We have a customer who machines big steel discs in several halls and wants an air-balanced manipulator arm on a floor column. One person has to grip a disc lying flat, lift it, swing it round and turn it upright for the next machine. The discs run up to 990 mm across, 100 mm thick and 550 kg, with a 90 mm bore through a hub that is 50 mm thick, give or take half a millimetre. Only the hub may be touched, 200 mm across on top and 140 mm below. The customer runs the machines and pays for repairs, so his own fitters must be able to change the wear parts from a catalogue.

At every height it should reach 2.4 m from the column to the disc's centre. Discs come off stands 300 mm high and may go down flat at up to 1.7 m. Lifting speed is 0.5 m/s, with no more than 50 N at the handles to raise or lower. There are crane girders at 4.6 m, and nothing may swing further than 1.2 m behind the column. Keep it under 1.8 tonnes for the hall crane. The floor has four M20 studs on a 700 mm square. Our column top must carry his standard flange, twelve 20 mm holes on a 250 mm circle round a 172 mm bore, so heads can swap between sites. He has dry air at 0.7 MPa and no electricity at the station. Let go anywhere and it stays put. Lost air or a burst hose must not drop a disc, and nobody may open the grip while one hangs.

We'd build 100 a year and sell at about €40,000, so aim for €20,000 to build. We're a steel fabrication and machining shop. There's no money for patterns or dies, our welded frames come out up to 2 mm off, and the fitters have no time for hand fitting.

The designer's answer:

**What the disc asks of the arm**

The load is 550 x 9.81 = 5.4 kN. It has to turn upright, so it can't hang from a rope. Its centre must also stand clear of the turning gear, and I end up with 455 mm between the swivel axis and the disc's centre. That is 2.5 kN m that only a rigid tool can hold. Fully stretched, the disc is 3,055 mm from the column: 16.5 kN m from the load alone.

**Getting 1.4 m of lift under the girders**

A level arm with a vertical slide at its end is simple, but it is too tall. With the disc at 1.7 m, this tool's top is at about 3.35 m. A slide beam of 1.4 m travel and 0.4 m guided length then ends above 5.1 m.

A parallelogram keeps the tool upright and folds away. Its arms are 1,520 mm between pivots and 300 mm apart, and they swing from 40 degrees down to 31 up: 1,520 x (0.643 + 0.515) = 1,760 mm of lift. The upper pivot is at 3,270 mm, so the raised arm tops out at about 4.11 m. An elbow 145 mm beyond the arms and an 895 mm forearm give the reach, and let the operator work close to the column too.

**Air for the disc, iron for the arm**

Balancing the disc with weights on an 853 mm tail takes 550 x 1,520 / 853 = 980 kg more iron. That breaks the 1.8 tonnes, and the empty arm would fly up. So air carries the disc.

The cylinder pulls on the tail 392 mm behind the pivot. The disc needs 5.4 x 1,520 / 392 = 21 kN there. On a 250 mm bore with a 45 mm rod (47,500 mm²) that is 0.44 MPa. The empty arm needs an estimated 0.15 MPa more, so 0.59 in all, or 28 kN. A 200 mm bore would need 0.94 MPa.

The empty figure is that low because 72 steel discs, 335 kg, hang on the tail. Without them the total is 0.74 MPa, above the supply. A 320 mm cylinder could replace them, but at 0.5 m/s it draws about 3,400 normal l/min against 2,600. Half the iron on twice the lever would swing about 1.9 m behind the column, so the weights sit short and wide, in four stacks.

**One pressure at every height**

A cylinder pinned straight to the tail leans as the tail swings. Even with its foot set midway, it leans 1.9 degrees at the bottom. That changes the lever by 2.8 %, or about 200 N at the disc, four times the limit.

So the rod pulls a slide on a vertical profile rail, and two track rollers on the tail run in level tracks in the slide. The tail only receives vertical force, and its lever shrinks in step with the load's. The rollers stand up to 76 mm off the rod's axis. The moment, 28 kN x 76 mm = 2.1 kN m, goes into two ball carriages 230 mm apart, about 9 kN each. Greased low-friction seals keep the drag down.

**Joints that forgive a welded fork**

All six parallelogram pivots use one boss: a 35 mm pin in two spherical roller bearings 22207, which follow a pin that isn't quite square. Shims of 0 to 4 mm a side take up the fork's error. The pin holes must be bored in line after welding, for the pin's play is only 0.04 mm. The lower fork pin hangs in two levelling bars, which screws shift until the tool stands upright. This replaces facing the fork after welding, and serves the cost.

The 172 mm flange bore settles the slew bearings: 32020, 150 mm outside, leaves an 11 mm housing wall. The load alone puts 168 MPa into the 100 mm spindle; arm and tool bring it to an estimated 210. The spindle is 42CrMo4.

At the elbow, the load at 1,350 mm and some 190 kg of tool make 9 kN m. On a 100 mm spindle with a 50 mm bore that is 98 MPa. It is shrunk into the forearm's hub, so the spindle has no weld where its moment peaks. The forearm, a 120 x 100 x 8 box, sees about 94 MPa beside the hub.

**Gripping by the hub alone**

There's no electricity for a magnet. Suction of 0.08 MPa on the hub's 200 mm face would hold 2 kN. So a mandrel enters the bore, and a wedge pushes two jaws out under the hub. The jaws' lands are square to their travel, so the disc's weight can't push them in if air fails. A rubber pad above takes up the hub's tolerance.

The turning axis passes within 36 mm of the disc's centre, so turning needs at most 194 N m. A 100 mm cylinder with rack and pinion gives 376. The column leans about 0.3 degrees under load, and the arms bend too, so a trim cylinder levels the tool by 3 degrees each way: 3.2 kN m against the disc's 2.5.

**Staying put, and letting go safely**

With no brake on, the column's lean would draw a free disc outward until someone pressed a button. So a lever lies along the outside of each handle, under the palm, and the arm moves only while both are held. Let go of either, and it vents the run signal: the brakes come on and the lift cylinder is shut in. The levers are 250 mm long, so the thumbs reach the buttons while the palms hold on. A closed plate there would bar the 26 mm between the handle and its button rail, and nobody could pull the arm towards himself. So each lever is a strip 20 mm wide, carried at its ends, and the fingers close round the handle through a window 220 mm long.

Four identical air calipers park the axes. Each gives 2,070 N x 2 x 0.45 = 1.87 kN of friction: 470 N m at the slew, 225 at the elbow, 185 at the swivel. At full stretch, load, arm and tool make about 20 kN m, which the slew brake holds on a slope of only 1.3 degrees, so the column must be levelled on its studs.

A blocking valve and a rupture valve sit in the cylinder's port. The trim cylinder's lower pin has 3 mm of lost motion; only when less than 1 kN hangs on the gripper does it shift and open a valve that permits release. The customer must say if any disc weighs under 100 kg; the empty tool must then be balanced closer. Release also takes two hands.

**How it is made**

At 100 a year without patterns, the frames are S355 plate, laser- or plasma-cut, and sawn box section, welded. Housings and spindles are turned, and seats in welded parts are ground after welding. Cylinder caps are turned aluminium, and the cabinets are folded DC01. Weights are sawn slices of S235. Bearings, rail, carriages, seals, valves, buffers and the turning cylinder are catalogue parts.

**Air lines**

Air rises through the column, a rotary joint and the slew spindle into the head's tube, which is the reservoir. Every bore up to the filter regulator is 13 mm or more. One conduit follows the upper arm, drops through the elbow spindle and runs along the forearm. Four air ways in the swivel let it turn endlessly. The elbow stops at 300 degrees to save the conduit.

**Assembly and service**

The column goes on its studs first, then the head with its slew bearings, rail, cylinder and slide. Arms, elbow, forearm, swivel and tool follow. Weights, cabinets and hoses come last, then balancing and a proof load. Pivot pins draw out sideways after two end caps, and brake pads and rollers are standard sizes.

**Check against the brief**

- Load 550 kg: the air balances it at 0.59 MPa. The strength of the whole arm is to be tested with a proof load, and the fatigue of its welds worked out for the customer's yearly lifts.
- Reach 2.4 m: met, 2.70 m at the lowest point, where it is shortest.
- Heights: met; the disc's underside travels from 197 to 1,957 mm, for 300 to 1,700.
- Girders: met, 4.11 of 4.6 m. Tail swing: met, 1.06 of 1.2 m.
- Mass: met, estimated at 1,350 kg. The plates as cut may bring it to about 1.5 tonnes, still inside; weigh the first one.
- Speed 0.5 m/s: missed by hand. Of 50 N, drag and balance error leave 10, which bring 550 kg to only 0.23 m/s in 1.4 m. The handles must get a raise-and-lower valve that shifts the balance pressure; then it is to be tested. Line losses of about 0.05 MPa leave little above 0.59.
- 50 N at the handles: to be tested; seal drag and balance error are estimated at about 40 N.
- Studs, flange, hub, and air only: met, with four holes on a 700 mm square, twelve of 20 mm on 250 round a 172 bore, contact within 186 mm above and 113 below, and no electrics.
- Staying put: missed after a long shutdown. Letting go of a lever sets the brakes, but they are applied by air kept behind non-return valves. Once that has leaked away, the column's lean draws a free disc outward. Before the design is released, the calipers must clamp by equally strong springs and open by air, in larger cylinders: 0.7 MPa on the present 63 mm pistons with 20 mm rods pulls back only 1.96 kN. Room for them at the slew brake must be checked; then it is to be tested on a levelled column, also by letting go of a moving disc. A hanging disc also sinks as the shut-in cylinder leaks: the lift brake holds 1.87 kN of 28. The slide must get a spring-applied lock for all of it.
- Lost air, burst hose, locked grip: provided for, to be tested. If a disc does come off, trapped air only cushions the arm, which may still rise about 1 m. The slide must still get an overspeed catch that locks just above lifting speed and holds well over the 21 kN that the lost disc sets free, since it also has to stop the moving arm. Its jolt on slide and post is to be worked out, and whether its drag fits in the 10 N left at the handles has to be tested.
- Catalogue wear parts: met for bearings, seals, pads and buffers; missed for jaws, wedge, track bars, brake discs, rack, pinion and slipper, which we make. A stock rack and pinion would still need cutting, boring and threading, so we supply all of these finished, from our own numbered list: 1 jaw, 2 wedge, 3 track bar, 4 slew brake disc, 5 lift brake blade, 6 elbow brake disc, 7 swivel brake disc, 8 rack, 9 pinion, 10 slipper. Will the customer take that as his catalogue?
- Cost: not costed; that must be done against the €20,000 before release. Welded plate, shims, shared pivots and repeated calipers serve it.

The column's lean also pulls the disc outward with about 28 N, which the operator will feel. A stiffer column would cost weight and money.

The model still has the air-clamped calipers, and doesn't yet have the overspeed catch, the slide's lock or the raise-and-lower valve.

design.py (build123d, millimetres) builds the pieces and their assembly, and ends with product, the parts list, where each made piece names the folder of its shop programs. Its other words: bodies: what moves as one, the first standing still; joins: how the copies of a body hold; joints: a tree, each at 0 in the pose drawn; stops: copies that meet at the end of a range; loops: pins that close a linkage; couples: gears, screws, belts and cables; followers: pushed along until they touch; cables: drawn only; order: each copy with the way it comes from, and how far; show: about six seconds of the product at work; stands: false if it is held, hung or bolted down; mounted: what a wall, door or bench holds; along: threaded on before the wire is fixed; carries: the load of its use; yearly: how many are made in a year; spec: the ratings, loads, sizes and flows of such a product; turn: leaves its place by turning; drives: what moves each axis; tools: tool points with their payload. Part 1 of 5:

FILE: design.py
"""Air-balanced column manipulator with a tool that grips a steel disc and turns it upright."""

import math

from build123d import *


# ---- Standards
X, Y, Z = Vector(1, 0, 0), Vector(0, 1, 0), Vector(0, 0, 1)
G14, G12, G34 = 13.16, 20.96, 26.44  # ISO 228 pipe threads G1/4, G1/2 and G3/4
PITCH = {5: 0.8, 6: 1, 8: 1.25, 10: 1.5, 12: 1.75, 16: 2, 20: 2.5, 24: 3, G14: 1.337, G12: 1.814, G34: 1.814}
CLEAR = {5: 5.5, 6: 6.6, 8: 9, 10: 11, 12: 13.5, 16: 17.5, 20: 22}
HEXAGON = {8: (13, 5.3, 6.8), 10: (16, 6.4, 8.4), 12: (18, 7.5, 10.8), 16: (24, 10, 14.8), 20: (30, 12.5, 18), 24: (36, 15, 21.5)}  # flats, head, nut
SOCKET = {5: (8.5, 4), 6: (10, 5), 8: (13, 6), 10: (16, 8), 16: (24, 14)}  # head, key
WASHER = {16: (17, 30, 3), 20: (21, 37, 3)}
SEAL = {2: (3.2, 2.6), 3: (5, 3.6), 5: (8.4, 5.7)}  # O-ring grooves by cord: depth on the diameter, width
SHAFT_FIT, BORE_FIT, SHRINK_FIT = 0.03, 0.04, 0.09  # interference on the diameter; bearing rings also lie against shoulders
SET_PLAY, WAIST, RAMP = 0.02, 1, 2  # the cone under a locknut slides, and the spindle is relieved between its two seats
BUSH_FIT = 0.04  # a wrapped bush brings its own oversize to a nominal H7 housing (ISO 3547); its bore is drawn as fitted
# Cap screws are class 12.9, bolts and studs 8.8. All go in with thread locker, and pipe threads with sealant.
WELD_GAP = 0.4  # on the diameter, where a round piece is welded into a hole

# ---- Base and column
BASE_SIDE, BASE_T, BASE_TOP, BASE_TURN = 800, 30, 75, -10
ANCHOR_PITCH, ANCHOR_HOLE = 700, 25
COLUMN_D, COLUMN_WALL, GUSSET_T = 200, 10, 12
FLANGE_Z, FLANGE_D, FLANGE_T, FLANGE_PCD, FLANGE_BOLTS = 1850, 300, 30, 250, 12
COLUMN_L = FLANGE_Z - FLANGE_T - BASE_TOP
PILOT_D, PILOT_L = 172, 5  # the slew housing centres in the column's flange
INLET_Z, INLET_BOSS_D, INLET_BOSS_X = 1753, 34, (88, 125)
FEED_D, FEED_BORE, FEED_LEG = 16, 13, 40  # tube and clear bore from the inlet to the balancing cylinder
ANCHOR_WASHER = (22, 72, 6)  # ISO 7094

# ---- Slew, heights from the flange face
SLEW_BEARING = (100, 150, 32)  # ISO 355 taper roller bearing 32020
SLEW_SEATS, SLEW_HOUSING_H, SLEW_COLLAR_Z = (34, 124), 170, 110
SLEW_LAND_D, SLEW_ROOT_R, SLEW_NECK_Z, SLEW_END_Z = 125, 8, 190, -20
STAY_PCD, STAY_DROP, STAY_T, JOINT_FLATS, JOINT_THREAD = 161, 40, 3, 36, (20, 1.5)
VENTED_D, VENTED_PCD, VENTED_HOLE_PCD, VENTS, VENTED_FACE_T, VENTED_CORE_T = 540, 200, 390, 120, 5, 10
STOP_DISC_D, STOP_DISC_PCD, STOP_HOLES, DISC_T = 400, 163, 12, 10

# ---- Brake caliper, about the pad's axis and the disc's middle plane
CALIPER_W, CALIPER_X, CALIPER_Z, CALIPER_GAP, CALIPER_THROAT = 80, (-40, 60), (-35, 40), 32, 24
CALIPER_MOUNTS, BRAKE_SQUARE, BRAKE_H, BRACKET_T = [(45, -20), (45, 20)], 60, 50, 16
FLOAT, FLOAT_D, FLOAT_L, FLOAT_HEAD = 3, 16, BRACKET_T + 0.3, 3  # the caliper floats each way on two sleeves in its faced bracket, so both pads bear
FLOAT_SLOT = FLOAT_D + 0.4
PAD_D, PAD_INSET, PAD_SEAT, PAD_BACK, PAD_STROKE = 32, 18, 21.3, 23, 2
SLEW_BRAKE_TURN, LIFT_BRAKE = -10, (137, 105, 2800)  # lift brake on the far side

# ---- Slewing head
FOOT_Z, FOOT_T, DECK_Z, DECK_T = 2075, 25, 2635, 40
TANK_D, TANK_X, TANK_Z = 170, -15, FOOT_Z + FOOT_T
TANK_PORT_Z, DRAIN_Z = 2200, 2130
PIVOT_X, PIVOT_Z = -40, 3270
FORK_IN, FORK_T, LEVEL_T = 125, 25, 20
LEVEL_BLOCKS, LEVEL_SCREW_PITCH, LEVEL_BLOCK = [(-65, -345), (65, -345)], 40, (30, 66, 25)
LEVEL_POCKET = 6  # the blocks are let into the fork, whose pockets take the lower arm's thrust
POST_X, POST_T, POST_W, POST_L, STRUT_Z = 70, 30, 70, 1090, 3095
RAIL_Z, RAIL_L, RAIL_W, RAIL_HOLES = 2330, 840, 34, [20 + 80 * k for k in range(11)]  # size 35 profile rail
RAIL_SEAT = 5  # milled into the post after welding, with a shoulder for the rail's datum edge
BEAM_T, BEARER_ZS, BEARER_XS, BEARER_T = 20, (2130, 2460), (-195, 175), 20
FORK_GLAND, GLAND_PLATE_T = (POST_X, -85, 2735), 3

# ---- Parallelogram, about the upper pivot
ARM_L, ARM_GAP, ARM_ENDS, LINK_AT = 1520, 300, (30, 60), 590  # the tube ends in a saddle round the head's boss
ARM = (200, 100, 6)  # width, depth, wall
DROOP, LIFT_DOWN, LIFT_UP = 3, 40, 31
PIN_D, PIN_PLAY, CAP_D, CAP_T = 35, 0.04, 48, 5
BOSS_D, BOSS_BORE, BOSS_L = 84, 65, 244
PIVOT_BEARING, PIVOT_IN = (35, 72, 23), 90  # ISO 15 spherical roller bearing 22207; it follows a bent pin to 1.5 degrees
PIVOT_RING, PIVOT_SEAL_W, END_PLAY = (PIN_D + 0.2, 45, 10), 8, 0.1  # the lip seal runs on the ring
PIVOT_END = PIVOT_IN + PIVOT_BEARING[2] + PIVOT_RING[2]
SHIM = (PIN_D + 0.5, 70, FORK_IN - END_PLAY - PIVOT_END)  # made up from 0 to 4 a side, to suit the fork as welded
# The rollers lie in line with the arm's pivots, so that one pressure balances at every height; 2 mm offset the low weights.
CHEEK_T, ROLLER, ROLLER_D, ROLLER_W, ROLLER_IN = 15, (392, 2), 72, 29, 46.5
COLLAR_IN, SHAFT_WASHER_T = ROLLER_IN + ROLLER_W + 0.5, 3
WEIGHT_BOLT, CLAMP_X, CLAMP_Y, CLAMP_T = (147, 94), -232, 128, 20
WEIGHT_D, WEIGHT_T, WEIGHT_LAYERS, WEIGHT_PLATE_T = 160, 30, 6, 10
STACK_CENTRE, STACK_PCD, STACK_TURN = (853, -18), 250, -5
STOP_EYE, STOP_BLOCK, STOP_CUBE, STOP_HALF, TRUNNION_HOLE = (-195, -80), (-215, 2590), 40, 45, 24.2
STOP_BUFFER, STOP_COLLAR, STOP_STUD_L, LOW_STOP = (17, 50, 40), (16, 50, 16), 510, 84  # polyurethane springs; the lower stop is wound right back
CLEVIS_L, CLEVIS_W, CLEVIS_END, CLEVIS_PIN, LUG_T = 44, 32, 22, 16, 15
CLIP_Z = -CLEVIS_W - 0.95

# ---- Balancing cylinder and slide
CYLINDER_X, CYLINDER_PIN_Z, TIE_PLATE_Z, TIE_PLATE_T, TIE_SQUARE = 335, 2138, 2197, 15, 204
BORE, BARREL_D, BARREL_L, BOTTOM_CAP_T, TOP_CAP_T, SPIGOT = 250, 260, 590, 24, 30, 12
BARREL_Z = TIE_PLATE_Z + TIE_PLATE_T + BOTTOM_CAP_T
ROD_D, ROD_L, PISTON_T = 45, 590, 50
ROD_RELIEFS, ROD_SEAL_Z, PISTON_SEAL_ZS, WEAR_BAND_Z, GLAND_SEAL_Z = (-46, ROD_L + 38), -15, (41, 9), 25, 33
BUFFER = (ROD_D + 1, 120, 17.5)  # on the piston; it ends the downward travel
CATCH_BUFFER = (60, 150, 44)  # on the bottom cap; the piston meets it just past the upper stop
ROD_SEAL = (53, 6.3)  # ISO 5597 groove for the rod's lip seal
PISTON_SEAL = (235, 10.5)  # grooves for the piston's lip seals; seals and bore are greased, and drag about 25 N at the handles
BREATHER_AT, RISE_PORT, LIFT_PORT_LEG, RUPTURE_L = (-90, 0), 205, 32, 50
SLIDE_IN, SLIDE_T, CROSS_DROP, CROSS_FLAT = 40, 20, 115, 22
TRACK_X, TRACK_L, TRACK_FACE, TRACK_SCREWS, TRACK_SCREW_Z = -30, 145, ROLLER_D / 2 + 0.1, (-52, 52), 24
SLIDE_WINDOW = (176, 2 * (TRACK_FACE + 10), 7)  # length, height, corner radius
CARRIER_X, CARRIER_DROP, CARRIER_T, CARRIER_BOLTS, CARRIAGES, CARRIAGE_SQUARE = 165, 547, 30, (-160, 160), (-115, 115), 50
BLADE_X, BLADE_DROPS, BLADE_STANDOFF = 153, (207, 777), 40

# ---- Elbow and forearm, heights from the forearm's top
ELBOW_AHEAD, FOREARM_DROP, ELBOW_TURN, ELBOW_RANGE = 145, 450, -26, 300
ELBOW_BEARING = (100, 140, 25)  # ISO 355 taper roller bearing 32920
ELBOW_HOUSING_D, ELBOW_HOUSING_Z, ELBOW_SEATS, ELBOW_DECKS, GREASE_Z = 160, (30, 237), (69, 210), (85, 210), 75
ELBOW_WAIST = (148, 155, 74)  # diameter, height, width: it clears the lower arm's end
ELBOW_DISC_D, ELBOW_RIM_PCD, ELBOW_STOP_PCD = 280, 150, 200
ROOT_D, ROOT_BORE, ROOT_Z, ROOT_LAND_D, ROOT_PCD = 150, 102, (-106, 6), 115, 124  # the forearm's hub
ELBOW_BORE, ELBOW_HEAD_T, STRIKER_Z, STRIKER_T, STRIKER_W, STRIKER_PCD = 50, 10, 257, 25, 24, 74
ELBOW_BUFFER, ELBOW_BUFFER_AT = (35, 30), 98
FOREARM, FOREARM_L, FOREARM_BACK, FOREARM_CUT, FOREARM_MITRE = (120, 100, 8), 895, -54.5, 765, 50
NOSE_Z, NOSE_T, NOSE_L, NOSE_REBATE, NOSE_PIN_D, NOSE_PINS = -58, 50, 340, 6, 24, (200, 300)  # the tongue and its pins, dressed flush
NOSE_CHEEK_T, ELBOW_GUARD, ELBOW_GUARD_SCREWS, SADDLE_T = 4, (-84, -50), (-33, 33), 15

# ---- Tool swivel, heights from the forearm's top
SWIVEL_TURN, SWIVEL_BEARING = 48, (50, 80, 20)  # ISO 355 taper roller bearing 32010
SWIVEL_FOOT_BEARING, SWIVEL_LAND_D = (65, 90, 17), 60  # ISO 355 taper roller bearing 32913, and the seals' land
SWIVEL_D, SWIVEL_BOTTOM, SWIVEL_SEATS, SWIVEL_FOOT = 116, -162, (-140, -33), -205
SWIVEL_LAND_Z, AIR_NECK = (-139, -54), (58.6, 9)
AIR_WAYS, AIR_PITCH, AIR_PCD = [(-120, -12), (-104, 12), (-88, -36), (-72, 36)], 16, 28  # height and bearing of each port
AIR_TUBES = (4, 8, 4, 4)  # lower, supply, empty, loaded
AIR_SEALS = [AIR_WAYS[0][0] + AIR_PITCH * (k - 0.5) for k in range(5)]
SWIVEL_DISC_D, SWIVEL_DISC_PCD, SWIVEL_CAP_PCD, SWIVEL_FOOT_PCD = 236, 103, 90, 92

# ---- Tool, from the swivel axis at the height of the trim pin
TOOL_DROP, TRIM_PIN_X, TRIM_RANGE = 790, 8, 3
TOOL_POST, TOOL_POST_X, TOOL_POST_Z, TOOL_PORT_Z = (110, 110, 6), 15, (42, 565), 470
FRAME, FRAME_TOP, FRAME_START, UPRIGHT_X = (100, 180, 6), 38, -35, 523
TRIM_ANCHOR, TRIM_EYE, TRIM_PAD_T = (286, 316), (402, 87), 20
TRIM_WAY, TRIM_LOST, WEIGHT_VALVE_T = (Vector(TRIM_EYE) - Vector(TRIM_ANCHOR)).normalized(), 3, 12  # the lower pin's lost motion works the weight valve
WEIGHT_VALVE_SCREWS, WEIGHT_VALVE_PORTS = [(9, 12), (20, 12)], [(31, 12), (42, 12)]  # from the plunger's tip
SMALL_BORE, SMALL_CAP, SMALL_CAP_T, SMALL_TIES, SMALL_ROD_D, SMALL_ROD_L, SMALL_PISTON_T = 125, 145, 22, 110, 32, 89, 24
TRIM_BARREL_L, GRIP_BARREL_L, SMALL_SEAL_Z, SMALL_STUD = 91, 105, 27, 20
ROD_FLATS = (27, 12)  # across, long

# ---- Load turn and gripper, heights from the turning axis
TURN_DROP, TURN_RANGE, HUB_D, HUB_X, HUB_SEATS, HUB_PCD, COPE = 770, 90, 128, (398, 640), (437, 613), 132, 47
TURN_BEARING, COLLAR_D = (70, 110, 25), 85  # ISO 355 taper roller bearing 32014
MODULE, TEETH, GEAR_X, GEAR_W, BACKLASH = 4, 36, 721, 40, 0.2  # rack and pinion
PINION_R, RACK_Z, RACK_DEPTH, RAM_Y = MODULE * TEETH / 2, (-27, 142), 45, -95
CASE_X, CASE_Y, CASE_Z, CASE_FLOOR, CASE_POCKET = (664, 765), (-180, 102), (-111, 130), 680, (-130.1, 82, 90)
COVER_SCREWS = [(-150, -80), (-150, 80), (92, -100), (92, 100)]
PINION_HUB, KEY_L, KEY_X, RAM_FOOT_T = 18, 50, 711, 25
RACK_STROKE = PINION_R * math.radians(TURN_RANGE)
RAM_SIDE, RAM_SQUARE, RAM_SPIGOT, RAM_ROD, RAM_L = 110, 89, (55, 38), (51, 40), 138 + round(RACK_STROKE)  # ISO 15552, bore 100: E, TG, B and L2, WH and A, L8
RAM_FOOT_SCREWS = [(x, y) for x in (-30, 30) for y in (-70, 70)]
CASE_PILOT, RAM_DOWELS = (112, 4), [(0, -47), (0, 47)]  # they fix the rack's distance from the pinion
SLIPPER_H, SLIPPER_SCREWS, GUARD_SCREWS = 62, [(-121.5, -30), (-121.5, 30)], [(682, -87), (745, -97)]
CASE_SCREW, RAM_GLAND, DOUBLER_T = (677, 98), (-28, 0), 8
TOOL_ARM, DROP_X, DROP_BOTTOM, TOOL_ARM_Z, TOOL_ARM_CUT, TOOL_ARM_MITRE = (120, 120, 6), 293, -60, 220, -299, 37
GRIP_X, GRIP_PLATE_Z, GRIP_PLATE_T, GRIP_STROKE, MANDREL_PCD, LOAD_Z = -455, 123, 25, 30, 76, 15
WRIST_BOLTS = [(x, y) for x in (130, 260) for y in (-79, 79)]
SHIELD_SCREWS, SKIRT_SCREWS = [(x, y) for x in (-30, 30) for y in (-30, 30)], (155, 235)
CHECK_VALVE_X, LOAD_D, LOAD_T = 8, 990, 100
PORT_COVER, PORT_POCKET, PORT_COVER_SCREWS, CONDUIT_AT, BRANCH_AT = (88, 179, 40), 32, (-37, 37), (-14, 140), 11

# ---- Expanding mandrel, heights from its seat
LOAD_BORE, LOAD_HUB_T, LOAD_PLAY, SEAT_GAP = 90, 50, 0.3, 1  # the hub may be 0.5 thicker or thinner
MANDREL_Z, SEAT_T, SEAT_FLANGE_Z, SEAT_PCD, SEAT_BORE = (-98, GRIP_PLATE_Z - LOAD_Z), 8, 18, 168, 145
SEAT_PAD = (114, 140, 10)  # rubber, drawn free; the jaws squeeze it by a tenth, and it clamps the hub with 7 kN
WEDGE_D, WEDGE_HEAD, WEDGE_TOP, WEDGE_T, WEDGE_BLADE_Z = 46, (52, 10), MANDREL_Z[1] + GRIP_PLATE_T - GRIP_STROKE, 8, (-97, -43)
WEDGE_NOSE, WEDGE_WAIST, SLIDE_PLAY = (40, 18), (41, 5), 0.08  # diameter and length; diameter and ramp
RIB_AT, RIB_W, RIB_H, RIB_ROOT_R = 12, 10, 6, 5.5  # one rib on each face of the blade, where it crosses its jaw's axis
JAW_D, JAW_Z, JAW_SPAN, JAW_HOOK, JAW_SHOULDER, JAW_STEP, JAW_STROKE = 32, -60, (-2, 56.5), 6.5, 38.5, 41.5, 15
JAW_PLAY, JAW_SEAT, JAW_LEAD = 0.15, -LOAD_HUB_T - SEAT_GAP - JAW_Z, (7, 20)  # the lead-in's length and angle
PLUNGER_OUT, PLUNGER_THREAD, PLUNGER_PORT = 1.5, (10, PITCH[10], 24), (18, 36)  # as pressed; diameter, pitch, length; reach and height
SEAT_VALVE, JAW_VALVE_Z = (0, SEAT_PCD / 2), 72

# ---- Handles, from the trim pin's height
OUTRIGGER_Z, OUTRIGGER_L, MAST_X, MAST_L, MAST_SQUARE, SQUARE_TUBE = -185, 205, 894, 312, 70, (50, 50, 3)
OUTRIGGER_SQUARE, OUTRIGGER_PAD_T, MAST_SOCKET = 64, 12, (60, 60, 4)
HANDLE_Y, HANDLE_X, HANDLE_TOP, HANDLE_L = 240, 908, -335, 562
BUTTON_RAIL, BUTTON_RAIL_X, STATION_Z, STATION_SCREWS = (30, 30, 2), 853, -618, (-140, 140)
RAIL_HOLE_PITCH, BUTTON_AT, BUTTON_PITCH, STATION_HALF, STATION_GLAND = 35, (46, 24), 45, 178, (24, -29)
LEVER_L, LEVER_T, LEVER_IN, LEVER_Z = 250, 5, -19, (-24, 80)  # the brake lever, between the heads of the station's screws
LEVER_END, LEVER_WINDOW = 15, (30, 60)  # the fingers pass between the rail and the lever's strip

# ---- Cabinets: width, height, depth; places on the back wall from its middle
SHEET_T, SHEET_R, DOOR_D, DOOR_GAP, LOCK_IN, PORT_D = 1.5, 1.5, 14, 1, 52, 44
MAIN_BOX, MAIN_BOX_AT, MAIN_HINGES = (480, 500, 180), (-8, -160, 2290), (-145, 145)
TOOL_BOX, TOOL_BOX_AT, TOOL_HINGES = (312, 420, 148), (7, -67, 348), (-118, 118)
TOOL_BEARER_SCREWS = [(x, z) for z in (-170, 170) for x in (-120, 120)]
MAIN_GLANDS, TOOL_GLANDS = [(-175, 60), (-95, 35), (190, 35), (140, 35)], [(80, 28), (124, 28), (124, 72), (80, 72)]  # across, depth
VALVE_SCREWS, TUBE_PORT, KEEPER = (-15, 15), (116, -120), (24, 36, 12)
DRAIN_PORT, CABINET_VENT = (-135, 45), (-128, 43)  # across and depth in the main cabinet's floor; height and depth in the tool cabinet's side
MAIN_VALVES = [("Filter regulator", -135, -128), ("Relay valve", 8, 38), ("Lowering valve", 20, 138), ("Threshold valve", 195, 95), ("Balance regulator", 50, -128),
               ("Preselector", 115, -193), ("Pilot valve", 135, -65), ("Shuttle valve", 80, -35), ("Shuttle valve", 195, -35), ("Brake valve", -190, 70),
               ("Cycle counter", 195, -110)]
TOOL_VALVES = [("Manifold", -58, -90), ("Grip valve", -126, -90), ("Jog valve", -84, -90), ("Jog valve", -42, -90), ("Brake valve", 60, -80),
               ("Threshold valve", 85, 130), ("Two-hand valve", 105, 35), ("Two-hand valve", 45, 35), ("And valve", -10, 20), ("And valve", -55, 35),
               ("Load valve", -60, 132), ("Release timer", -105, 20), ("Release timer", -130, 110)]
ON_MANIFOLD = TOOL_VALVES[1:4]


# ---- Sketches and features that the pieces share

def ring(pcd, count, start=0, centre=(0, 0)):
    turns = [math.radians(start + 360 * k / count) for k in range(count)]
    return [(centre[0] + pcd / 2 * math.cos(a), centre[1] + pcd / 2 * math.sin(a)) for a in turns]


def square(pitch, centre=(0, 0)):
    return [(centre[0] + i * pitch / 2, centre[1] + j * pitch / 2) for i in (-1, 1) for j in (-1, 1)]


def outline(*corners, on=Plane.XY):
    """A sketch through corners (x, y), or (x, y, radius) where one is rounded."""
    with BuildSketch() as sketch:
        with BuildLine():
            Polyline([c[:2] for c in corners], close=True)
        make_face()
        for x, y, radius in (c for c in corners if len(c) == 3):
            fillet(sketch.vertices().sort_by_distance((x, y, 0))[0], radius)
    return on * sketch.sketch


def rectangle(x0, x1, y0, y1, radius=0, on=Plane.XY):
    return outline(*[c + ((radius,) if radius else ()) for c in ((x0, y0), (x1, y0), (x1, y1), (x0, y1))], on=on)


def plate(sketch, thickness, way=Z, mode=Mode.ADD):
    extrude(sketch, thickness, dir=way, mode=mode)


def block(x0, x1, y0, y1, z0, z1, radius=0, mode=Mode.ADD):
    plate(rectangle(x0, x1, y0, y1, radius, Plane.XY.offset(z0)), z1 - z0, mode=mode)


def round_bar(d, z0, z1, at=(0, 0, 0), way=Z, mode=Mode.ADD):
    with Locations(Plane(Vector(at) + way * ((z0 + z1) / 2), z_dir=way)):
        Cylinder(d / 2, z1 - z0, mode=mode)


def turned(*corners, mode=Mode.ADD):
    """Revolves the half section through corners (diameter, z), or (diameter, z, chamfer), about Z."""
    points, path = [Vector(c[0] / 2, c[1]) for c in corners], []
    for k, (corner, p) in enumerate(zip(corners, points)):
        path += [p + (q - p).normalized() * corner[2] for q in (points[k - 1], points[(k + 1) % len(points)])] if len(corner) == 3 else [p]
    revolve(outline(*[(p.X, p.Y) for p in path], on=Plane.XZ), Axis.Z, mode=mode)


def groove(d0, d1, z, width):
    turned((d0, z - width / 2), (d1, z - width / 2), (d1, z + width / 2), (d0, z + width / 2), mode=Mode.SUBTRACT)


def root_radius(d, z, radius):
    """Rounds the corner where the diameter d meets a shoulder at z."""
    fillet([e for e in edges().filter_by(GeomType.CIRCLE) if math.dist((2 * e.radius, e.arc_center.Z), (d, z)) < 0.01], radius)


def waist(d0, z0, d1, z1):
    """Corners of a spindle's relief, upward from the end of one seat to the start of the next."""
    d = round(d0) - WAIST
    return [(d0, z0), (d, z0 + RAMP), (d, z1 - RAMP), (d1, z1)]


def hexagon(flats, z0, z1):
    plate(outline(*ring(flats / math.cos(math.pi / 6), 6), on=Plane.XY.offset(z0)), z1 - z0)


def holes(d, points, way=Z, depth=None):
    """Holes from points on a face that looks along way; right through if no depth is given."""
    with Locations(*[Plane(Vector(p) - way * ((depth or 0) / 2), z_dir=way) for p in points]):
        Cylinder(d / 2, depth or 4000, mode=Mode.SUBTRACT)


def drilled(d, points, way, depth):
    """Blind holes with the drill's point."""
    holes(d, points, way, depth)
    with Locations(*[Plane(Vector(p) - way * (depth + 0.15 * d), z_dir=-way) for p in points]):
        Cone(d / 2, 0, 0.3 * d, mode=Mode.SUBTRACT)


def tapped(d, points, way, depth, pitch=None):
    """Blind threads, drilled three pitches deeper."""
    pitch = pitch or PITCH[d]
    holes(d, points, way, depth)
    drilled(round(d - pitch, 1), points, way, depth + 3 * pitch)


def box_tube(size, z0, z1, start=0, end=0):
    """Hollow section along Z, width along X and depth along Y; start and end are mitres that rise with Y."""
    w, h, wall = size
    block(-w / 2, w / 2, -h / 2, h / 2, z0 - h, z1 + h, 2 * wall)
    block(wall - w / 2, w / 2 - wall, wall - h / 2, h / 2 - wall, z0 - h, z1 + h, wall, Mode.SUBTRACT)
    for z, mitre, keep in ((z0, start, Keep.TOP), (z1, end, Keep.BOTTOM)):
        split(bisect_by=Plane((0, 0, z), z_dir=Z.rotate(Axis.X, mitre)), keep=keep)


def sawn_tube(size, z0, z1, start=0, end=0):
    with BuildPart() as piece:
        box_tube(size, z0, z1, start, end)
    return piece.part


def flat(sketch, thickness, *drillings):
    """A plate with through holes, given as (diameter, points)."""
    with BuildPart() as piece:
        plate(sketch, thickness)
        for d, points in drillings:
            holes(d, points)
    return piece.part


def disc(d, thickness, *drillings):
    with BuildPart() as piece:
        round_bar(d, 0, thickness)
        for size, points in drillings:
            holes(size, points)
    return piece.part


def sleeve(bore, d, length, edge=0.5):
    with BuildPart() as piece:
        turned((bore, 0, edge), (d, 0, edge), (d, length, edge), (bore, length, edge))
    return piece.part


MIDDLE = [(0, 0)]
STACKS = ring(STACK_PCD, 4, STACK_TURN, STACK_CENTRE)


# ---- Base and column

def make_base_plate():
    half = BASE_SIDE / 2
    return flat(rectangle(-half, half, -half, half, 6), BASE_T, (ANCHOR_HOLE, square(ANCHOR_PITCH)))


def make_column():
    with BuildPart() as piece:
        round_bar(COLUMN_D, 0, COLUMN_L)
        holes(COLUMN_D - 2 * COLUMN_WALL, MIDDLE)
        holes(INLET_BOSS_D + WELD_GAP, [(COLUMN_D / 2, 0, INLET_Z - BASE_TOP)], X, 2 * COLUMN_WALL)
    return piece.part


def make_inlet_boss():
    length = INLET_BOSS_X[1] - INLET_BOSS_X[0]
    with BuildPart() as piece:
        turned((G12, 0), (INLET_BOSS_D, 0, 1), (INLET_BOSS_D, length, 1), (G12, length))
    return piece.part


def make_gusset():
    return flat(outline((78, 0), (200, 0), (200, 8), (36, 275, 20), (0, 275), (0, 125)), GUSSET_T, (12, [(25, 248)]))


def make_column_flange():
    return disc(FLANGE_D, FLANGE_T, (PILOT_D, MIDDLE), (20, ring(FLANGE_PCD, FLANGE_BOLTS, 15)))


# ---- Slew

def make_housing_flange():
    return disc(FLANGE_D, FLANGE_T, (PILOT_D + 0.5, MIDDLE), (20, ring(FLANGE_PCD, FLANGE_BOLTS, 15)))


def make_slew_housing():
    seat, (low, high), top, collar = SLEW_BEARING[1] - BORE_FIT, SLEW_SEATS, SLEW_HOUSING_H, SLEW_COLLAR_Z
    with BuildPart() as piece:
        turned((seat, -PILOT_L, 1), (PILOT_D - 0.1, -PILOT_L, 1), (PILOT_D - 0.1, FLANGE_T), (175, FLANGE_T), (175, collar - 14), (222, collar - 14, 1),
               (222, collar, 1), (175, collar), (175, top, 0.5), (seat, top, 1), (seat, high), (138, high), (138, low), (seat, low))
        holes(10, ring(VENTED_PCD, 6))
        tapped(6, [(*p, top) for p in ring(STOP_DISC_PCD, 6)], Z, 12)
        tapped(5, [(*p, -PILOT_L) for p in ring(STAY_PCD, 2)], -Z, 10)
    return piece.part


def make_slew_spindle():
    seat, width, (low, high), foot = SLEW_BEARING[0], SLEW_BEARING[2], SLEW_SEATS, FOOT_Z - FLANGE_Z
    tight, loose, relief = seat + SHAFT_FIT, seat - SET_PLAY, low - width + 2
    with BuildPart() as piece:
        turned((0, SLEW_END_Z), (seat, SLEW_END_Z, 1.5), (seat, relief), (loose, relief), *waist(loose, low, tight, high), (tight, SLEW_HOUSING_H),
               (SLEW_LAND_D, SLEW_HOUSING_H, 0.5), (SLEW_LAND_D, SLEW_NECK_Z), (200, SLEW_NECK_Z, 1), (200, foot, 1), (SLEW_LAND_D, foot),
               (SLEW_LAND_D, foot + FOOT_T, 1), (0, foot + FOOT_T))
        root_radius(tight, SLEW_HOUSING_H, SLEW_ROOT_R)
        root_radius(SLEW_LAND_D, SLEW_NECK_Z, SLEW_ROOT_R)
        groove(seat - 3, seat + 2, relief, 4)
        holes(JOINT_THREAD[0] - JOINT_THREAD[1], MIDDLE)  # air way to the reservoir
        drilled(22, [(0, 0, foot + FOOT_T)], Z, 150)
        holes(JOINT_THREAD[0], [(0, 0, SLEW_END_Z)], -Z, 16)  # for the rotary joint
    return piece.part


def make_abutment_ring():
    """It bridges the spindle's root radius for the upper cone, and the lip seal runs on it"""
    seat, foot = SLEW_BEARING[0], SLEW_SEATS[1] + SLEW_BEARING[2]
    with BuildPart() as piece:
        turned((seat, foot, 0.5), (SLEW_LAND_D, foot, 0.5), (SLEW_LAND_D, SLEW_HOUSING_H, 0.5), (seat, SLEW_HOUSING_H, SLEW_ROOT_R + 0.5))
    return piece.part


def make_joint_stay():
    """It holds the rotary joint's body loosely by its flats"""
    half, end = JOINT_FLATS / 2 + 0.5, STAY_PCD / 2 + 5
    with BuildPart() as piece:
        plate(outline((-end, -6), (-30, -20, 5), (30, -20, 5), (end, -6), (end, 6), (30, 40, 10), (-30, 40, 10), (-end, 6)), STAY_T)
        block(-half, half, -30, 24, 0, STAY_T, 3, Mode.SUBTRACT)
        holes(CLEAR[5], ring(STAY_PCD, 2))
    return piece.part


VENTED_HOLES = [(176, MIDDLE), (CLEAR[10], ring(VENTED_PCD, 6) + ring(VENTED_HOLE_PCD, STOP_HOLES) + ring(VENTED_HOLE_PCD, 6, 15))]


def make_brake_disc_face():
    return disc(VENTED_D, VENTED_FACE_T, *VENTED_HOLES)


def make_brake_disc_core():
    with BuildPart() as piece:
        with BuildSketch():
            Circle(VENTED_D / 2)
            with PolarLocations(VENTED_D / 2, VENTS):
                Rectangle(50, 7, mode=Mode.SUBTRACT)
        extrude(amount=VENTED_CORE_T)
        for d, points in VENTED_HOLES:
            holes(d, points)
    return piece.part


def make_stop_disc():
    return disc(STOP_DISC_D, DISC_T, (SLEW_LAND_D + 4, MIDDLE), (CLEAR[6], ring(STOP_DISC_PCD, 6)), (CLEAR[10], ring(STOP_DISC_D - 50, STOP_HOLES)))


# ---- Brakes

def make_caliper():
    (x0, x1), (z0, z1), half = CALIPER_X, CALIPER_Z, CALIPER_W / 2
    with BuildPart() as piece:
        block(x0, x1, -half, half, z0, z1)
        block(x0, CALIPER_THROAT, -half, half, -CALIPER_GAP / 2, CALIPER_GAP / 2, mode=Mode.SUBTRACT)
        holes(PAD_D, [(0, 0, z1)], Z, z1 + PAD_SEAT)
        tapped(6, [(*p, z1) for p in square(BRAKE_SQUARE)], Z, 13)
        for side in (-1, 1):
            tapped(10, [(x, side * half, z) for x, z in CALIPER_MOUNTS], Y * side, 22)
    return piece.part


def pad(disc_thickness):
    length = PAD_BACK - PAD_STROKE - disc_thickness / 2
    with BuildPart() as piece:
        turned((0, 0), (PAD_D - 0.2, 0, 0.5), (PAD_D - 0.2, length, 0.5), (0, length))
    return piece.part


def make_thin_pad():
    return pad(2 * VENTED_FACE_T + VENTED_CORE_T)


def make_thick_pad():
    return pad(DISC_T)


def caliper_bracket(*corners):
    with BuildPart() as piece:
        plate(outline(*corners), BRACKET_T)
        with BuildSketch(), Locations(*CALIPER_MOUNTS):
            SlotCenterToCenter(2 * FLOAT, FLOAT_SLOT, rotation=90)
        extrude(amount=BRACKET_T, mode=Mode.SUBTRACT)
    return piece.part


def make_float_sleeve():
    with BuildPart() as piece:
        turned((CLEAR[10], -FLOAT_L), (FLOAT_D, -FLOAT_L, 0.5), (FLOAT_D, 0), (25, 0), (25, FLOAT_HEAD, 0.5), (CLEAR[10], FLOAT_HEAD))
    return piece.part


def make_slew_brake_bracket():
    return caliper_bracket((-138, 105), (-138, 68), (28, 68, 10), (28, -39, 5), (83, -39, 5), (83, 105, 5))


def make_lift_brake_bracket():
    return caliper_bracket((24, -39, 5), (67, -39, 5), (67, 45), (24, 45, 5))


def make_elbow_brake_bracket():
    root = math.sqrt((ROOT_D / 2) ** 2 - (CALIPER_W / 2) ** 2) - ELBOW_DISC_D / 2 + PAD_INSET
    return caliper_bracket((root, -115), (83, -62, 10), (83, 14, 10), (57, 37, 8), (28, 37, 5), (28, -30, 10), (root, -30))  # its slant clears the raised arm


def make_swivel_brake_bracket():
    return caliper_bracket((-45, -150), (64, -70, 10), (64, 39, 5), (28, 39, 5), (28, -50, 10), (-45, -70))


def make_brake_blade():
    top, bottom = BLADE_DROPS
    return flat(rectangle(LIFT_BRAKE[0] - PAD_INSET - BLADE_X, 17, -bottom - 18, 18 - top, 6), DISC_T, (CLEAR[10], [(0, -z) for z in BLADE_DROPS]))


def make_blade_spacer():
    return sleeve(CLEAR[10], 22, BLADE_STANDOFF)


# ---- Slewing head

def make_head_foot():
    return flat(outline((-122, -120, 70), (70, -120, 40), (185, -68, 10), (185, 68, 10), (70, 120, 40), (-122, 120, 70)), FOOT_T, (SLEW_LAND_D + WELD_GAP, MIDDLE))


def make_reservoir_tube():
    with BuildPart() as piece:
        round_bar(TANK_D, 0, DECK_Z - TANK_Z)
        holes(TANK_D - 20, MIDDLE)
        holes(G12, [(0, -TANK_D / 2, TANK_PORT_Z - TANK_Z)], -Y, 20)
        holes(G14, [(0, TANK_D / 2, DRAIN_Z - TANK_Z)], Y, 20)
    return piece.part


def make_fork_deck():
    return flat(rectangle(-141, POST_X, -160, 160, 6), DECK_T)


LEVEL_SCREWS = [(x, z + side * LEVEL_SCREW_PITCH / 2) for x, z in LEVEL_BLOCKS for side in (-1, 1)]
FORK_SCREW, FORK_COVER_HOLES = (58, -125), [(-45, -555), (62, -555), *[(-62, -50 - 25 * k) for k in range(5)]]


def fork_plate(outer):
    """Its outer face lies at z = outer."""
    foot, back = DECK_Z + DECK_T - PIVOT_Z, POST_X - PIVOT_X
    with BuildPart() as piece:
        plate(outline((-90, foot), (back, foot), (back, -325, 200), (58, 68, 62), (-76, 68, 62), (-99, -315, 200)), FORK_T)
        holes(PIN_D, MIDDLE)
        holes(10, [*LEVEL_SCREWS, FORK_SCREW])
        holes(6, FORK_COVER_HOLES)
        with BuildSketch(), Locations((0, -ARM_GAP)):
            SlotOverall(PIN_D + 11, PIN_D + 1)  # the lower pin shifts here for levelling
        extrude(amount=FORK_T, mode=Mode.SUBTRACT)
        with BuildSketch(Plane.XY.offset(outer)), Locations(*LEVEL_BLOCKS):
            RectangleRounded(LEVEL_BLOCK[0] + 0.1, LEVEL_BLOCK[1] + 13, 6)
        extrude(amount=LEVEL_POCKET, both=True, mode=Mode.SUBTRACT)
    return piece.part


def make_fork_plate():
    return fork_plate(FORK_T)


def make_far_fork_plate():
    return fork_plate(0)


def make_guide_post():
    with BuildPart() as piece:
        block(-POST_W / 2, POST_W / 2, 0, POST_L, 0, POST_T)
        block(-RAIL_W / 2, POST_W, RAIL_Z - TANK_Z - 15, POST_L + 20, POST_T - RAIL_SEAT, POST_T, 11, Mode.SUBTRACT)
        holes(8, [(0, RAIL_Z - TANK_Z + z) for z in RAIL_HOLES])
    return piece.part


def make_gland_plate():
    return flat(rectangle(-28, 28, DECK_Z + DECK_T - FORK_GLAND[2], 28, 3), GLAND_PLATE_T, (25.5, MIDDLE))


def make_post_strut():
    return flat(outline((5, -FORK_IN), (38, -FORK_IN), (POST_X, -28), (POST_X, 28), (38, FORK_IN), (5, FORK_IN)), 20)


def make_cylinder_beam():
    """Its deep root is welded to the reservoir tube, which takes the cylinder's moment up to the fork"""
    root, foot = TANK_X + math.sqrt((TANK_D / 2) ** 2 - (POST_W / 2) ** 2) - CYLINDER_X, TANK_Z - CYLINDER_PIN_Z
    shape = outline((root, foot), (-145, foot), (-85, -55, 100), (60, -62, 55), (87, 52, 5), (-150, 52, 40), (-212, 115, 80), (-245, 270), (root, 270))
    return flat(shape, BEAM_T, (PIN_D, MIDDLE))


def make_cabinet_bearer():
    face, (left, right) = MAIN_BOX_AT[1], BEARER_XS
    with BuildPart() as piece:
        plate(outline((left - 18, face), (right + 18, face), (right + 18, face + 30, 10), (60, -110, 30), (TANK_X + 60, -50), (TANK_X - 60, -50),
                      (-90, -110, 30), (left - 18, face + 30, 10)), BEARER_T)
        holes(TANK_D, [(TANK_X, 0)])
        tapped(8, [(x, face, BEARER_T / 2) for x in BEARER_XS], -Y, 13)
    return piece.part


def make_stop_bracket():
    top, root = DECK_Z - STOP_BLOCK[1], TANK_X - math.sqrt((TANK_D / 2) ** 2 - (STOP_HALF + 0.5) ** 2) - STOP_BLOCK[0]
    shape = outline((-30, -30, 28), (20, -30, 60), (root, -60), (root, top), (70, top), (30, 30, 20), (-30, 30, 28))
    return flat(shape, LUG_T, (TRUNNION_HOLE, MIDDLE))


def make_levelling_bar():
    return flat(rectangle(-30, 30, -368, 36, 3), LEVEL_T, (PIN_D, [(0, 0), (0, -ARM_GAP)]))


def make_levelling_block():
    w, h, t = LEVEL_BLOCK
    with BuildPart() as piece:
        block(-w / 2, w / 2, -h / 2, h / 2, -LEVEL_POCKET, t)
        holes(CLEAR[10], [(0, side * LEVEL_SCREW_PITCH / 2) for side in (-1, 1)])
        holes(12, [(0, 0, t / 2)], X)
    return piece.part


# ---- Balancing cylinder

def seal_groove(bore, z):
    groove(bore - SEAL[5][0], bore + 1, z, SEAL[5][1])


def make_cylinder_eye():
    top = TIE_PLATE_Z - CYLINDER_PIN_Z
    return flat(outline((-38, -42, 36), (38, -42, 36), (60, top), (-60, top)), 25, (PIN_D, MIDDLE))


def tie_plate(*drillings):
    with BuildPart() as piece:
        with BuildSketch() as sketch:
            Circle(BARREL_D / 2)
            RectangleRounded(TIE_SQUARE + 36, TIE_SQUARE + 36, 18)
        extrude(sketch.sketch, TIE_PLATE_T)
        for d, points in ((CLEAR[16], square(TIE_SQUARE)), *drillings):
            holes(d, points)
    return piece.part


def make_bottom_tie_plate():
    return tie_plate((44, [BREATHER_AT]))


def make_top_tie_plate():
    return tie_plate((ROD_D + 2, MIDDLE))


def cylinder_cap(d, thickness, bore):
    """Outer face on z = 0, spigot upward."""
    turned((0, 0), (d, 0, 1), (d, thickness, 0.5), (bore - 0.1, thickness), (bore - 0.1, thickness + SPIGOT, 1), (0, thickness + SPIGOT))
    seal_groove(bore, thickness + SPIGOT / 2)


def air_port(thread, reach, z, riser, passage, way=X):
    """A pipe thread in the face that lies reach along way, and the passage from it up into the chamber."""
    holes(thread, [way * reach + Z * z], way, 13)
    drilled(round(thread - PITCH[thread], 1), [way * reach + Z * z], way, reach - riser + passage / 2 + 1)
    holes(passage, [way * riser + Z * (z + 50)], Z, 50)


def make_bottom_cap():
    with BuildPart() as piece:
        cylinder_cap(BARREL_D, BOTTOM_CAP_T, BORE)
        air_port(G14, BARREL_D / 2, BOTTOM_CAP_T / 2, 105, 10)
        air_port(G14, BARREL_D / 2, BOTTOM_CAP_T / 2, 105, 6, X.rotate(Axis.Z, RISE_PORT))
        holes(G34, [BREATHER_AT])
    return piece.part


def make_top_cap():
    with BuildPart() as piece:
        cylinder_cap(BARREL_D, TOP_CAP_T, BORE)
        turned((0, 0), (52, 0), (50, 1), (50, 25), (ROD_D + 0.4, 25), (ROD_D + 0.4, 50), (0, 50), mode=Mode.SUBTRACT)
        groove(ROD_D, ROD_SEAL[0], GLAND_SEAL_Z, ROD_SEAL[1])
        air_port(G12, BARREL_D / 2, TOP_CAP_T / 2, 100, 14)
    return piece.part


def barrel(bore, d, length):
    with BuildPart() as piece:
        round_bar(d, 0, length)
        turned((0, 0), (bore + 2, 0), (bore, 2), (bore, length - 2), (bore + 2, length), (0, length), mode=Mode.SUBTRACT)
    return piece.part


def make_cylinder_barrel():
    return barrel(BORE, BARREL_D, BARREL_L)


def make_piston():
    with BuildPart() as piece:
        turned((24, 0, 0.5), (BORE - 0.6, 0, 1), (BORE - 0.6, PISTON_T, 1), (24, PISTON_T, 0.5))
        for z in PISTON_SEAL_ZS:
            groove(PISTON_SEAL[0], BORE + 1, z, PISTON_SEAL[1])
        groove(BORE - 3, BORE + 1, WEAR_BAND_Z, 15.2)
    return piece.part


def make_piston_rod():
    with BuildPart() as piece:
        turned((0, -76), (24, -76, 2), (24, -46), (23.96, -46), (23.96, 0), (ROD_D - 0.04, 0, 1), (ROD_D - 0.04, ROD_L, 1), (24, ROD_L), (24, ROD_L + 70, 2), (0, ROD_L + 70))
        for z in ROD_RELIEFS:
            groove(20, 26, z, 6)  # thread reliefs
        groove(24 - SEAL[2][0], 26, ROD_SEAL_Z, SEAL[2][1])  # seals the piston on the rod
    return piece.part


# ---- Slide, about the piston rod's axis at the rollers' height

def make_slide_plate():
    with BuildPart() as piece:
        plate(outline((-238, -70, 10), (-238, -340, 300), (-197, -797, 15), (-150, -797, 15), (-139, -650, 200), (-157, -140, 60), (-80, -136, 40),
                      (-35, -155, 40), (27, -155, 40), (80, -65, 40), (80, 84, 35), (-140, 84, 30), (-168, -26, 15), (-195, -26, 10)), SLIDE_T)
        with BuildSketch(), Locations((TRACK_X, 0)):
            RectangleRounded(*SLIDE_WINDOW)
        extrude(amount=SLIDE_T, mode=Mode.SUBTRACT)
        holes(PIN_D, [(0, -CROSS_DROP)])
        holes(10, [(TRACK_X + x, side * (TRACK_FACE + TRACK_SCREW_Z)) for x in TRACK_SCREWS for side in (-1, 1)])
        holes(10, [(BLADE_X - CYLINDER_X, -z) for z in BLADE_DROPS])
        holes(CLEAR[12], [(CARRIER_X - CYLINDER_X, z - CARRIER_DROP) for z in CARRIER_BOLTS])
    return piece.part


def make_track_bar():
    """The roller runs on y = 0; the tongue lies in the slide's window and the flange on its outer face."""
    with BuildPart() as piece:
        block(-TRACK_L / 2, TRACK_L / 2, 0, 35, 0, 15)
        block(-TRACK_L / 2, TRACK_L / 2, 0, 10, -SLIDE_T, 0)
        holes(CLEAR[10], [(x, TRACK_SCREW_Z) for x in TRACK_SCREWS])
    return piece.part


def make_cross_spindle():
    end, shoulder, journal = SLIDE_IN + SLIDE_T, SLIDE_IN - 0.2, PIN_D - PIN_PLAY
    with BuildPart() as piece:
        turned((0, -end), (journal, -end, 1), (journal, -shoulder), (65, -shoulder, 1), (65, shoulder, 1), (journal, shoulder), (journal, end, 1), (0, end))
        block(-40, 40, CROSS_FLAT, 40, -end, end, mode=Mode.SUBTRACT)
        block(-40, 40, -40, -CROSS_FLAT, -end, end, mode=Mode.SUBTRACT)
        holes(25, [(0, 0, 0)], Y)
        for side in (-1, 1):
            tapped(12, [(0, 0, side * end)], Z * side, 23)
    return piece.part


def make_carrier_bar():
    with BuildPart() as piece:
        block(-SLIDE_IN, SLIDE_IN, -180, 180, 0, CARRIER_T)
        holes(CLEAR[8], [p for z in CARRIAGES for p in square(CARRIAGE_SQUARE, (0, z))])
        for side in (-1, 1):
            tapped(12, [(side * SLIDE_IN, z, CARRIER_T / 2) for z in CARRIER_BOLTS], X * side, 23)
    return piece.part


# ---- Parallelogram

PIVOTS = (0, -LINK_AT, -ARM_L)


def make_arm_tube():
    with BuildPart() as piece:
        box_tube(ARM, -ARM_L - ARM_ENDS[0], ARM_ENDS[1])
        holes(BOSS_D + WELD_GAP, [(0, 0, z) for z in PIVOTS], X)
    return piece.part


def make_pivot_boss():
    end, seat = BOSS_L / 2, PIVOT_BEARING[1] - BORE_FIT
    half = [(BOSS_D, end, 0.5), (seat, end, 0.5), (seat, PIVOT_IN), (BOSS_BORE, PIVOT_IN)]
    with BuildPart() as piece:
        turned(*half, *[(d, -z, *edge) for d, z, *edge in reversed(half)])
    return piece.part


def spacer(d, length):
    """It lies within a millimetre of the pin's line by its own outside, and leads the pin in."""
    with BuildPart() as piece:
        turned((36, 0, 1), (d, 0, 3), (d, length, 3), (36, length, 1))
    return piece.part


def make_bearing_spacer():
    return spacer(BOSS_BORE - 1, 2 * PIVOT_IN)


def make_pivot_ring():
    return sleeve(*PIVOT_RING)  # the seal holds it in the boss on the way into the fork


def pin(half):
    with BuildPart() as piece:
        turned((0, -half), (PIN_D - PIN_PLAY, -half, 1), (PIN_D - PIN_PLAY, half, 1), (0, half))
        for side in (-1, 1):
            tapped(12, [(0, 0, side * half)], Z * side, 23)
    return piece.part


PIN_HALF = {"Fork pin": FORK_IN + FORK_T + LEVEL_T, "Arm pin": FORK_IN + CHEEK_T, "Roller shaft": ARM[0] / 2 + CHEEK_T + SHAFT_WASHER_T,
            "Cylinder pin": POST_W / 2 + BEAM_T, "Trim pin": TOOL_POST[1] / 2 + 10}


def make_fork_pin():
    return pin(PIN_HALF["Fork pin"])


def make_arm_pin():
    return pin(PIN_HALF["Arm pin"])


def make_roller_shaft():
    return pin(PIN_HALF["Roller shaft"])


def make_cylinder_pin():
    return pin(PIN_HALF["Cylinder pin"])


def make_trim_pin():
    return pin(PIN_HALF["Trim pin"])


def make_pin_cap():
    return sleeve(13, CAP_D, CAP_T)


def make_roller_spacer():
    return spacer(ROLLER_D - 1, 2 * ROLLER_IN)


def make_roller_collar():
    return spacer(55, ARM[0] / 2 - COLLAR_IN)


def make_shaft_washer():
    return disc(68, SHAFT_WASHER_T, (PIN_D + 0.5, MIDDLE))


def make_tail_cheek():
    shape = outline((-322, 0, 5), (-258, -14, 100), (-102, -50, 100), (0, -60, 200), (75, -50, 60), (150, -24, 120), (290, -32, 40), (350, -64, 50), (446, -64, 52),
                    (446, 44, 55), (149, 126, 40), (-100, 48, 100), (-312, 48, 5))
    return flat(shape, CHEEK_T, (BOSS_D + WELD_GAP, MIDDLE), (PIN_D, [ROLLER]), (CLEAR[12], [WEIGHT_BOLT]))


def make_arm_doubler():
    return flat(outline((-318, -48, 40), (52, -49, 5), (52, 49, 5), (-300, 48, 45)), 8, (BOSS_D + WELD_GAP, MIDDLE))


def make_link_plate():
    shape = outline((-42, 44, 42), (-52, -ARM_GAP / 2, 1500), (-42, -ARM_GAP - 44, 42), (42, -ARM_GAP - 44, 42), (52, -ARM_GAP / 2, 1500), (42, 44, 42))
    return flat(shape, CHEEK_T, (PIN_D, [(0, 0), (0, -ARM_GAP)]))

def make_weight_plate():
    seat = ARM[1] / 2 + CLAMP_T
    shape = outline((-315, 53), (CLAMP_X - 36, 53), (CLAMP_X - 36, seat), (-100, seat), (448, 32, 150), (653, -27), (785, -71, 20), (800, -181, 35), (880, -186, 35),
                    (905, -86, 20), (1015, -71, 35), (1020, 9, 35), (920, 39, 20), (905, 144, 35), (825, 149, 35), (805, 49, 20), (665, 84), (417, 158, 120),
                    (143, 178, 300), (-13, 170, 150), (-254, 102, 30), (-315, 60))
    return flat(shape, WEIGHT_PLATE_T, (CLEAR[20], STACKS), (CLEAR[12], [WEIGHT_BOLT]), (30, [(-11, 118)]), (12, [(-98, 121), (68, 147)]))


def make_clamp_bar():
    return flat(rectangle(-35, 35, -CLAMP_Y - 20, CLAMP_Y + 20, 15), CLAMP_T, (CLEAR[12], [(0, -CLAMP_Y), (0, CLAMP_Y)]))


def make_weight_disc():
    with BuildPart() as piece:
        turned((21, 0), (WEIGHT_D, 0, 2.5), (WEIGHT_D, WEIGHT_T, 2.5), (21, WEIGHT_T))
    return piece.part


def make_arm_rib():
    """Inside the lower arm: it leads the stop lug's pull into the side walls"""
    w, h = (side / 2 - ARM[2] - WELD_GAP / 2 for side in ARM[:2])
    return flat(rectangle(-w, w, -h, h, 10), 20)


def make_stop_lug():
    top = -STOP_EYE[1] - ARM[1] / 2
    return flat(outline((-20, -21, 19), (20, -21, 19), (24, top), (-24, top)), LUG_T, (CLEVIS_PIN, MIDDLE))


def make_stop_block():
    half = STOP_CUBE / 2
    with BuildPart() as piece:
        block(-STOP_BUFFER[1] / 2, STOP_BUFFER[1] / 2, -STOP_HALF, STOP_HALF, -half, half)
        holes(16.5, MIDDLE)
        for side in (-1, 1):
            tapped(16, [(0, side * STOP_HALF, 0)], Y * side, 24)
    return piece.part


def make_stop_collar():
    thread, d, length = STOP_COLLAR
    with BuildPart() as piece:
        turned((thread, 0), (d, 0, 1), (d, length, 1), (thread, length))
        drilled(6, [(d / 2, 0, length / 2)], X, 8)  # for a pin spanner
    return piece.part


def make_clevis():
    """The pin lies along Y; the thread is in the face at z = CLEVIS_L."""
    half = CLEVIS_W / 2
    with BuildPart() as piece:
        block(-half, half, -half, half, -CLEVIS_END, CLEVIS_L)
        block(-half, half, -8, 8, -CLEVIS_END, 24, mode=Mode.SUBTRACT)
        holes(CLEVIS_PIN, [(0, 0, 0)], Y)
        holes(16, [(0, 0, CLEVIS_L)], Z, CLEVIS_L - 24)
    return piece.part


def make_clevis_pin():
    with BuildPart() as piece:
        turned((0, -38), (CLEVIS_PIN - 0.05, -38, 1), (CLEVIS_PIN - 0.05, 0), (22, 0), (22, 4, 1), (0, 4))
        groove(12, 17, CLIP_Z, 1.35)  # DIN 6799 size 12
    return piece.part


# ---- Elbow and forearm

def make_head_cheek():
    foot = ELBOW_DECKS[0] - FOREARM_DROP
    return flat(outline((-243, foot), (66, foot, 58), (53, -150, 400), (63, 155, 57), (-243, -183, 5)), CHEEK_T, (PIN_D, [(0, 0), (0, -ARM_GAP)]))


def make_head_deck():
    return flat(rectangle(-96, 90, -FORK_IN, FORK_IN), 20, (ELBOW_HOUSING_D + WELD_GAP, MIDDLE))


def make_head_front():
    return flat(rectangle(-FORK_IN, FORK_IN, 0, ELBOW_DECKS[1] - ELBOW_DECKS[0] - 20), 8)


def make_elbow_housing():
    seat, (bottom, top), (low, high) = ELBOW_BEARING[1] - BORE_FIT, ELBOW_HOUSING_Z, ELBOW_SEATS
    with BuildPart() as piece:
        turned((seat, bottom, 0.5), (ELBOW_HOUSING_D, bottom, 0.5), (ELBOW_HOUSING_D, top, 0.5), (seat, top, 0.5), (seat, high), (128, high), (128, low), (seat, low))
        groove(ELBOW_WAIST[0], ELBOW_HOUSING_D + 1, *ELBOW_WAIST[1:])
        tapped(5, [(*p, bottom) for p in ring(ELBOW_RIM_PCD, 6, 30)], -Z, 12)
        tapped(5, [(*p, top) for p in ring(ELBOW_RIM_PCD, 3, 60)], Z, 10)
        holes(6, [(-ELBOW_HOUSING_D / 2, 0, GREASE_Z)], -X, 20)
    return piece.part


def make_elbow_spindle():
    """Shrunk into the forearm's hub, which hangs on its head: no weld and no shoulder where the moment is greatest"""
    seat, width, (low, high), head = ELBOW_BEARING[0], ELBOW_BEARING[2], ELBOW_SEATS, ROOT_Z[0]
    shank, tight, loose, relief = ROOT_BORE + SHRINK_FIT, seat + SHAFT_FIT, seat - SET_PLAY, high + width - 2
    with BuildPart() as piece:
        turned((ELBOW_BORE, head - ELBOW_HEAD_T, 6), (140, head - ELBOW_HEAD_T, 1), (140, head), (shank, head), (shank, low - width - 8), (tight, low - width - 2),
               *waist(tight, low, loose, high), (loose, relief), (seat, relief), (seat, STRIKER_Z, 1.5), (ELBOW_BORE, STRIKER_Z, 1))
        groove(seat - 3, seat + 2, relief, 4)
        holes(CLEAR[8], ring(ROOT_PCD, 3))
        tapped(10, [(*p, STRIKER_Z) for p in ring(STRIKER_PCD, 6, 30)], Z, 18)
    return piece.part
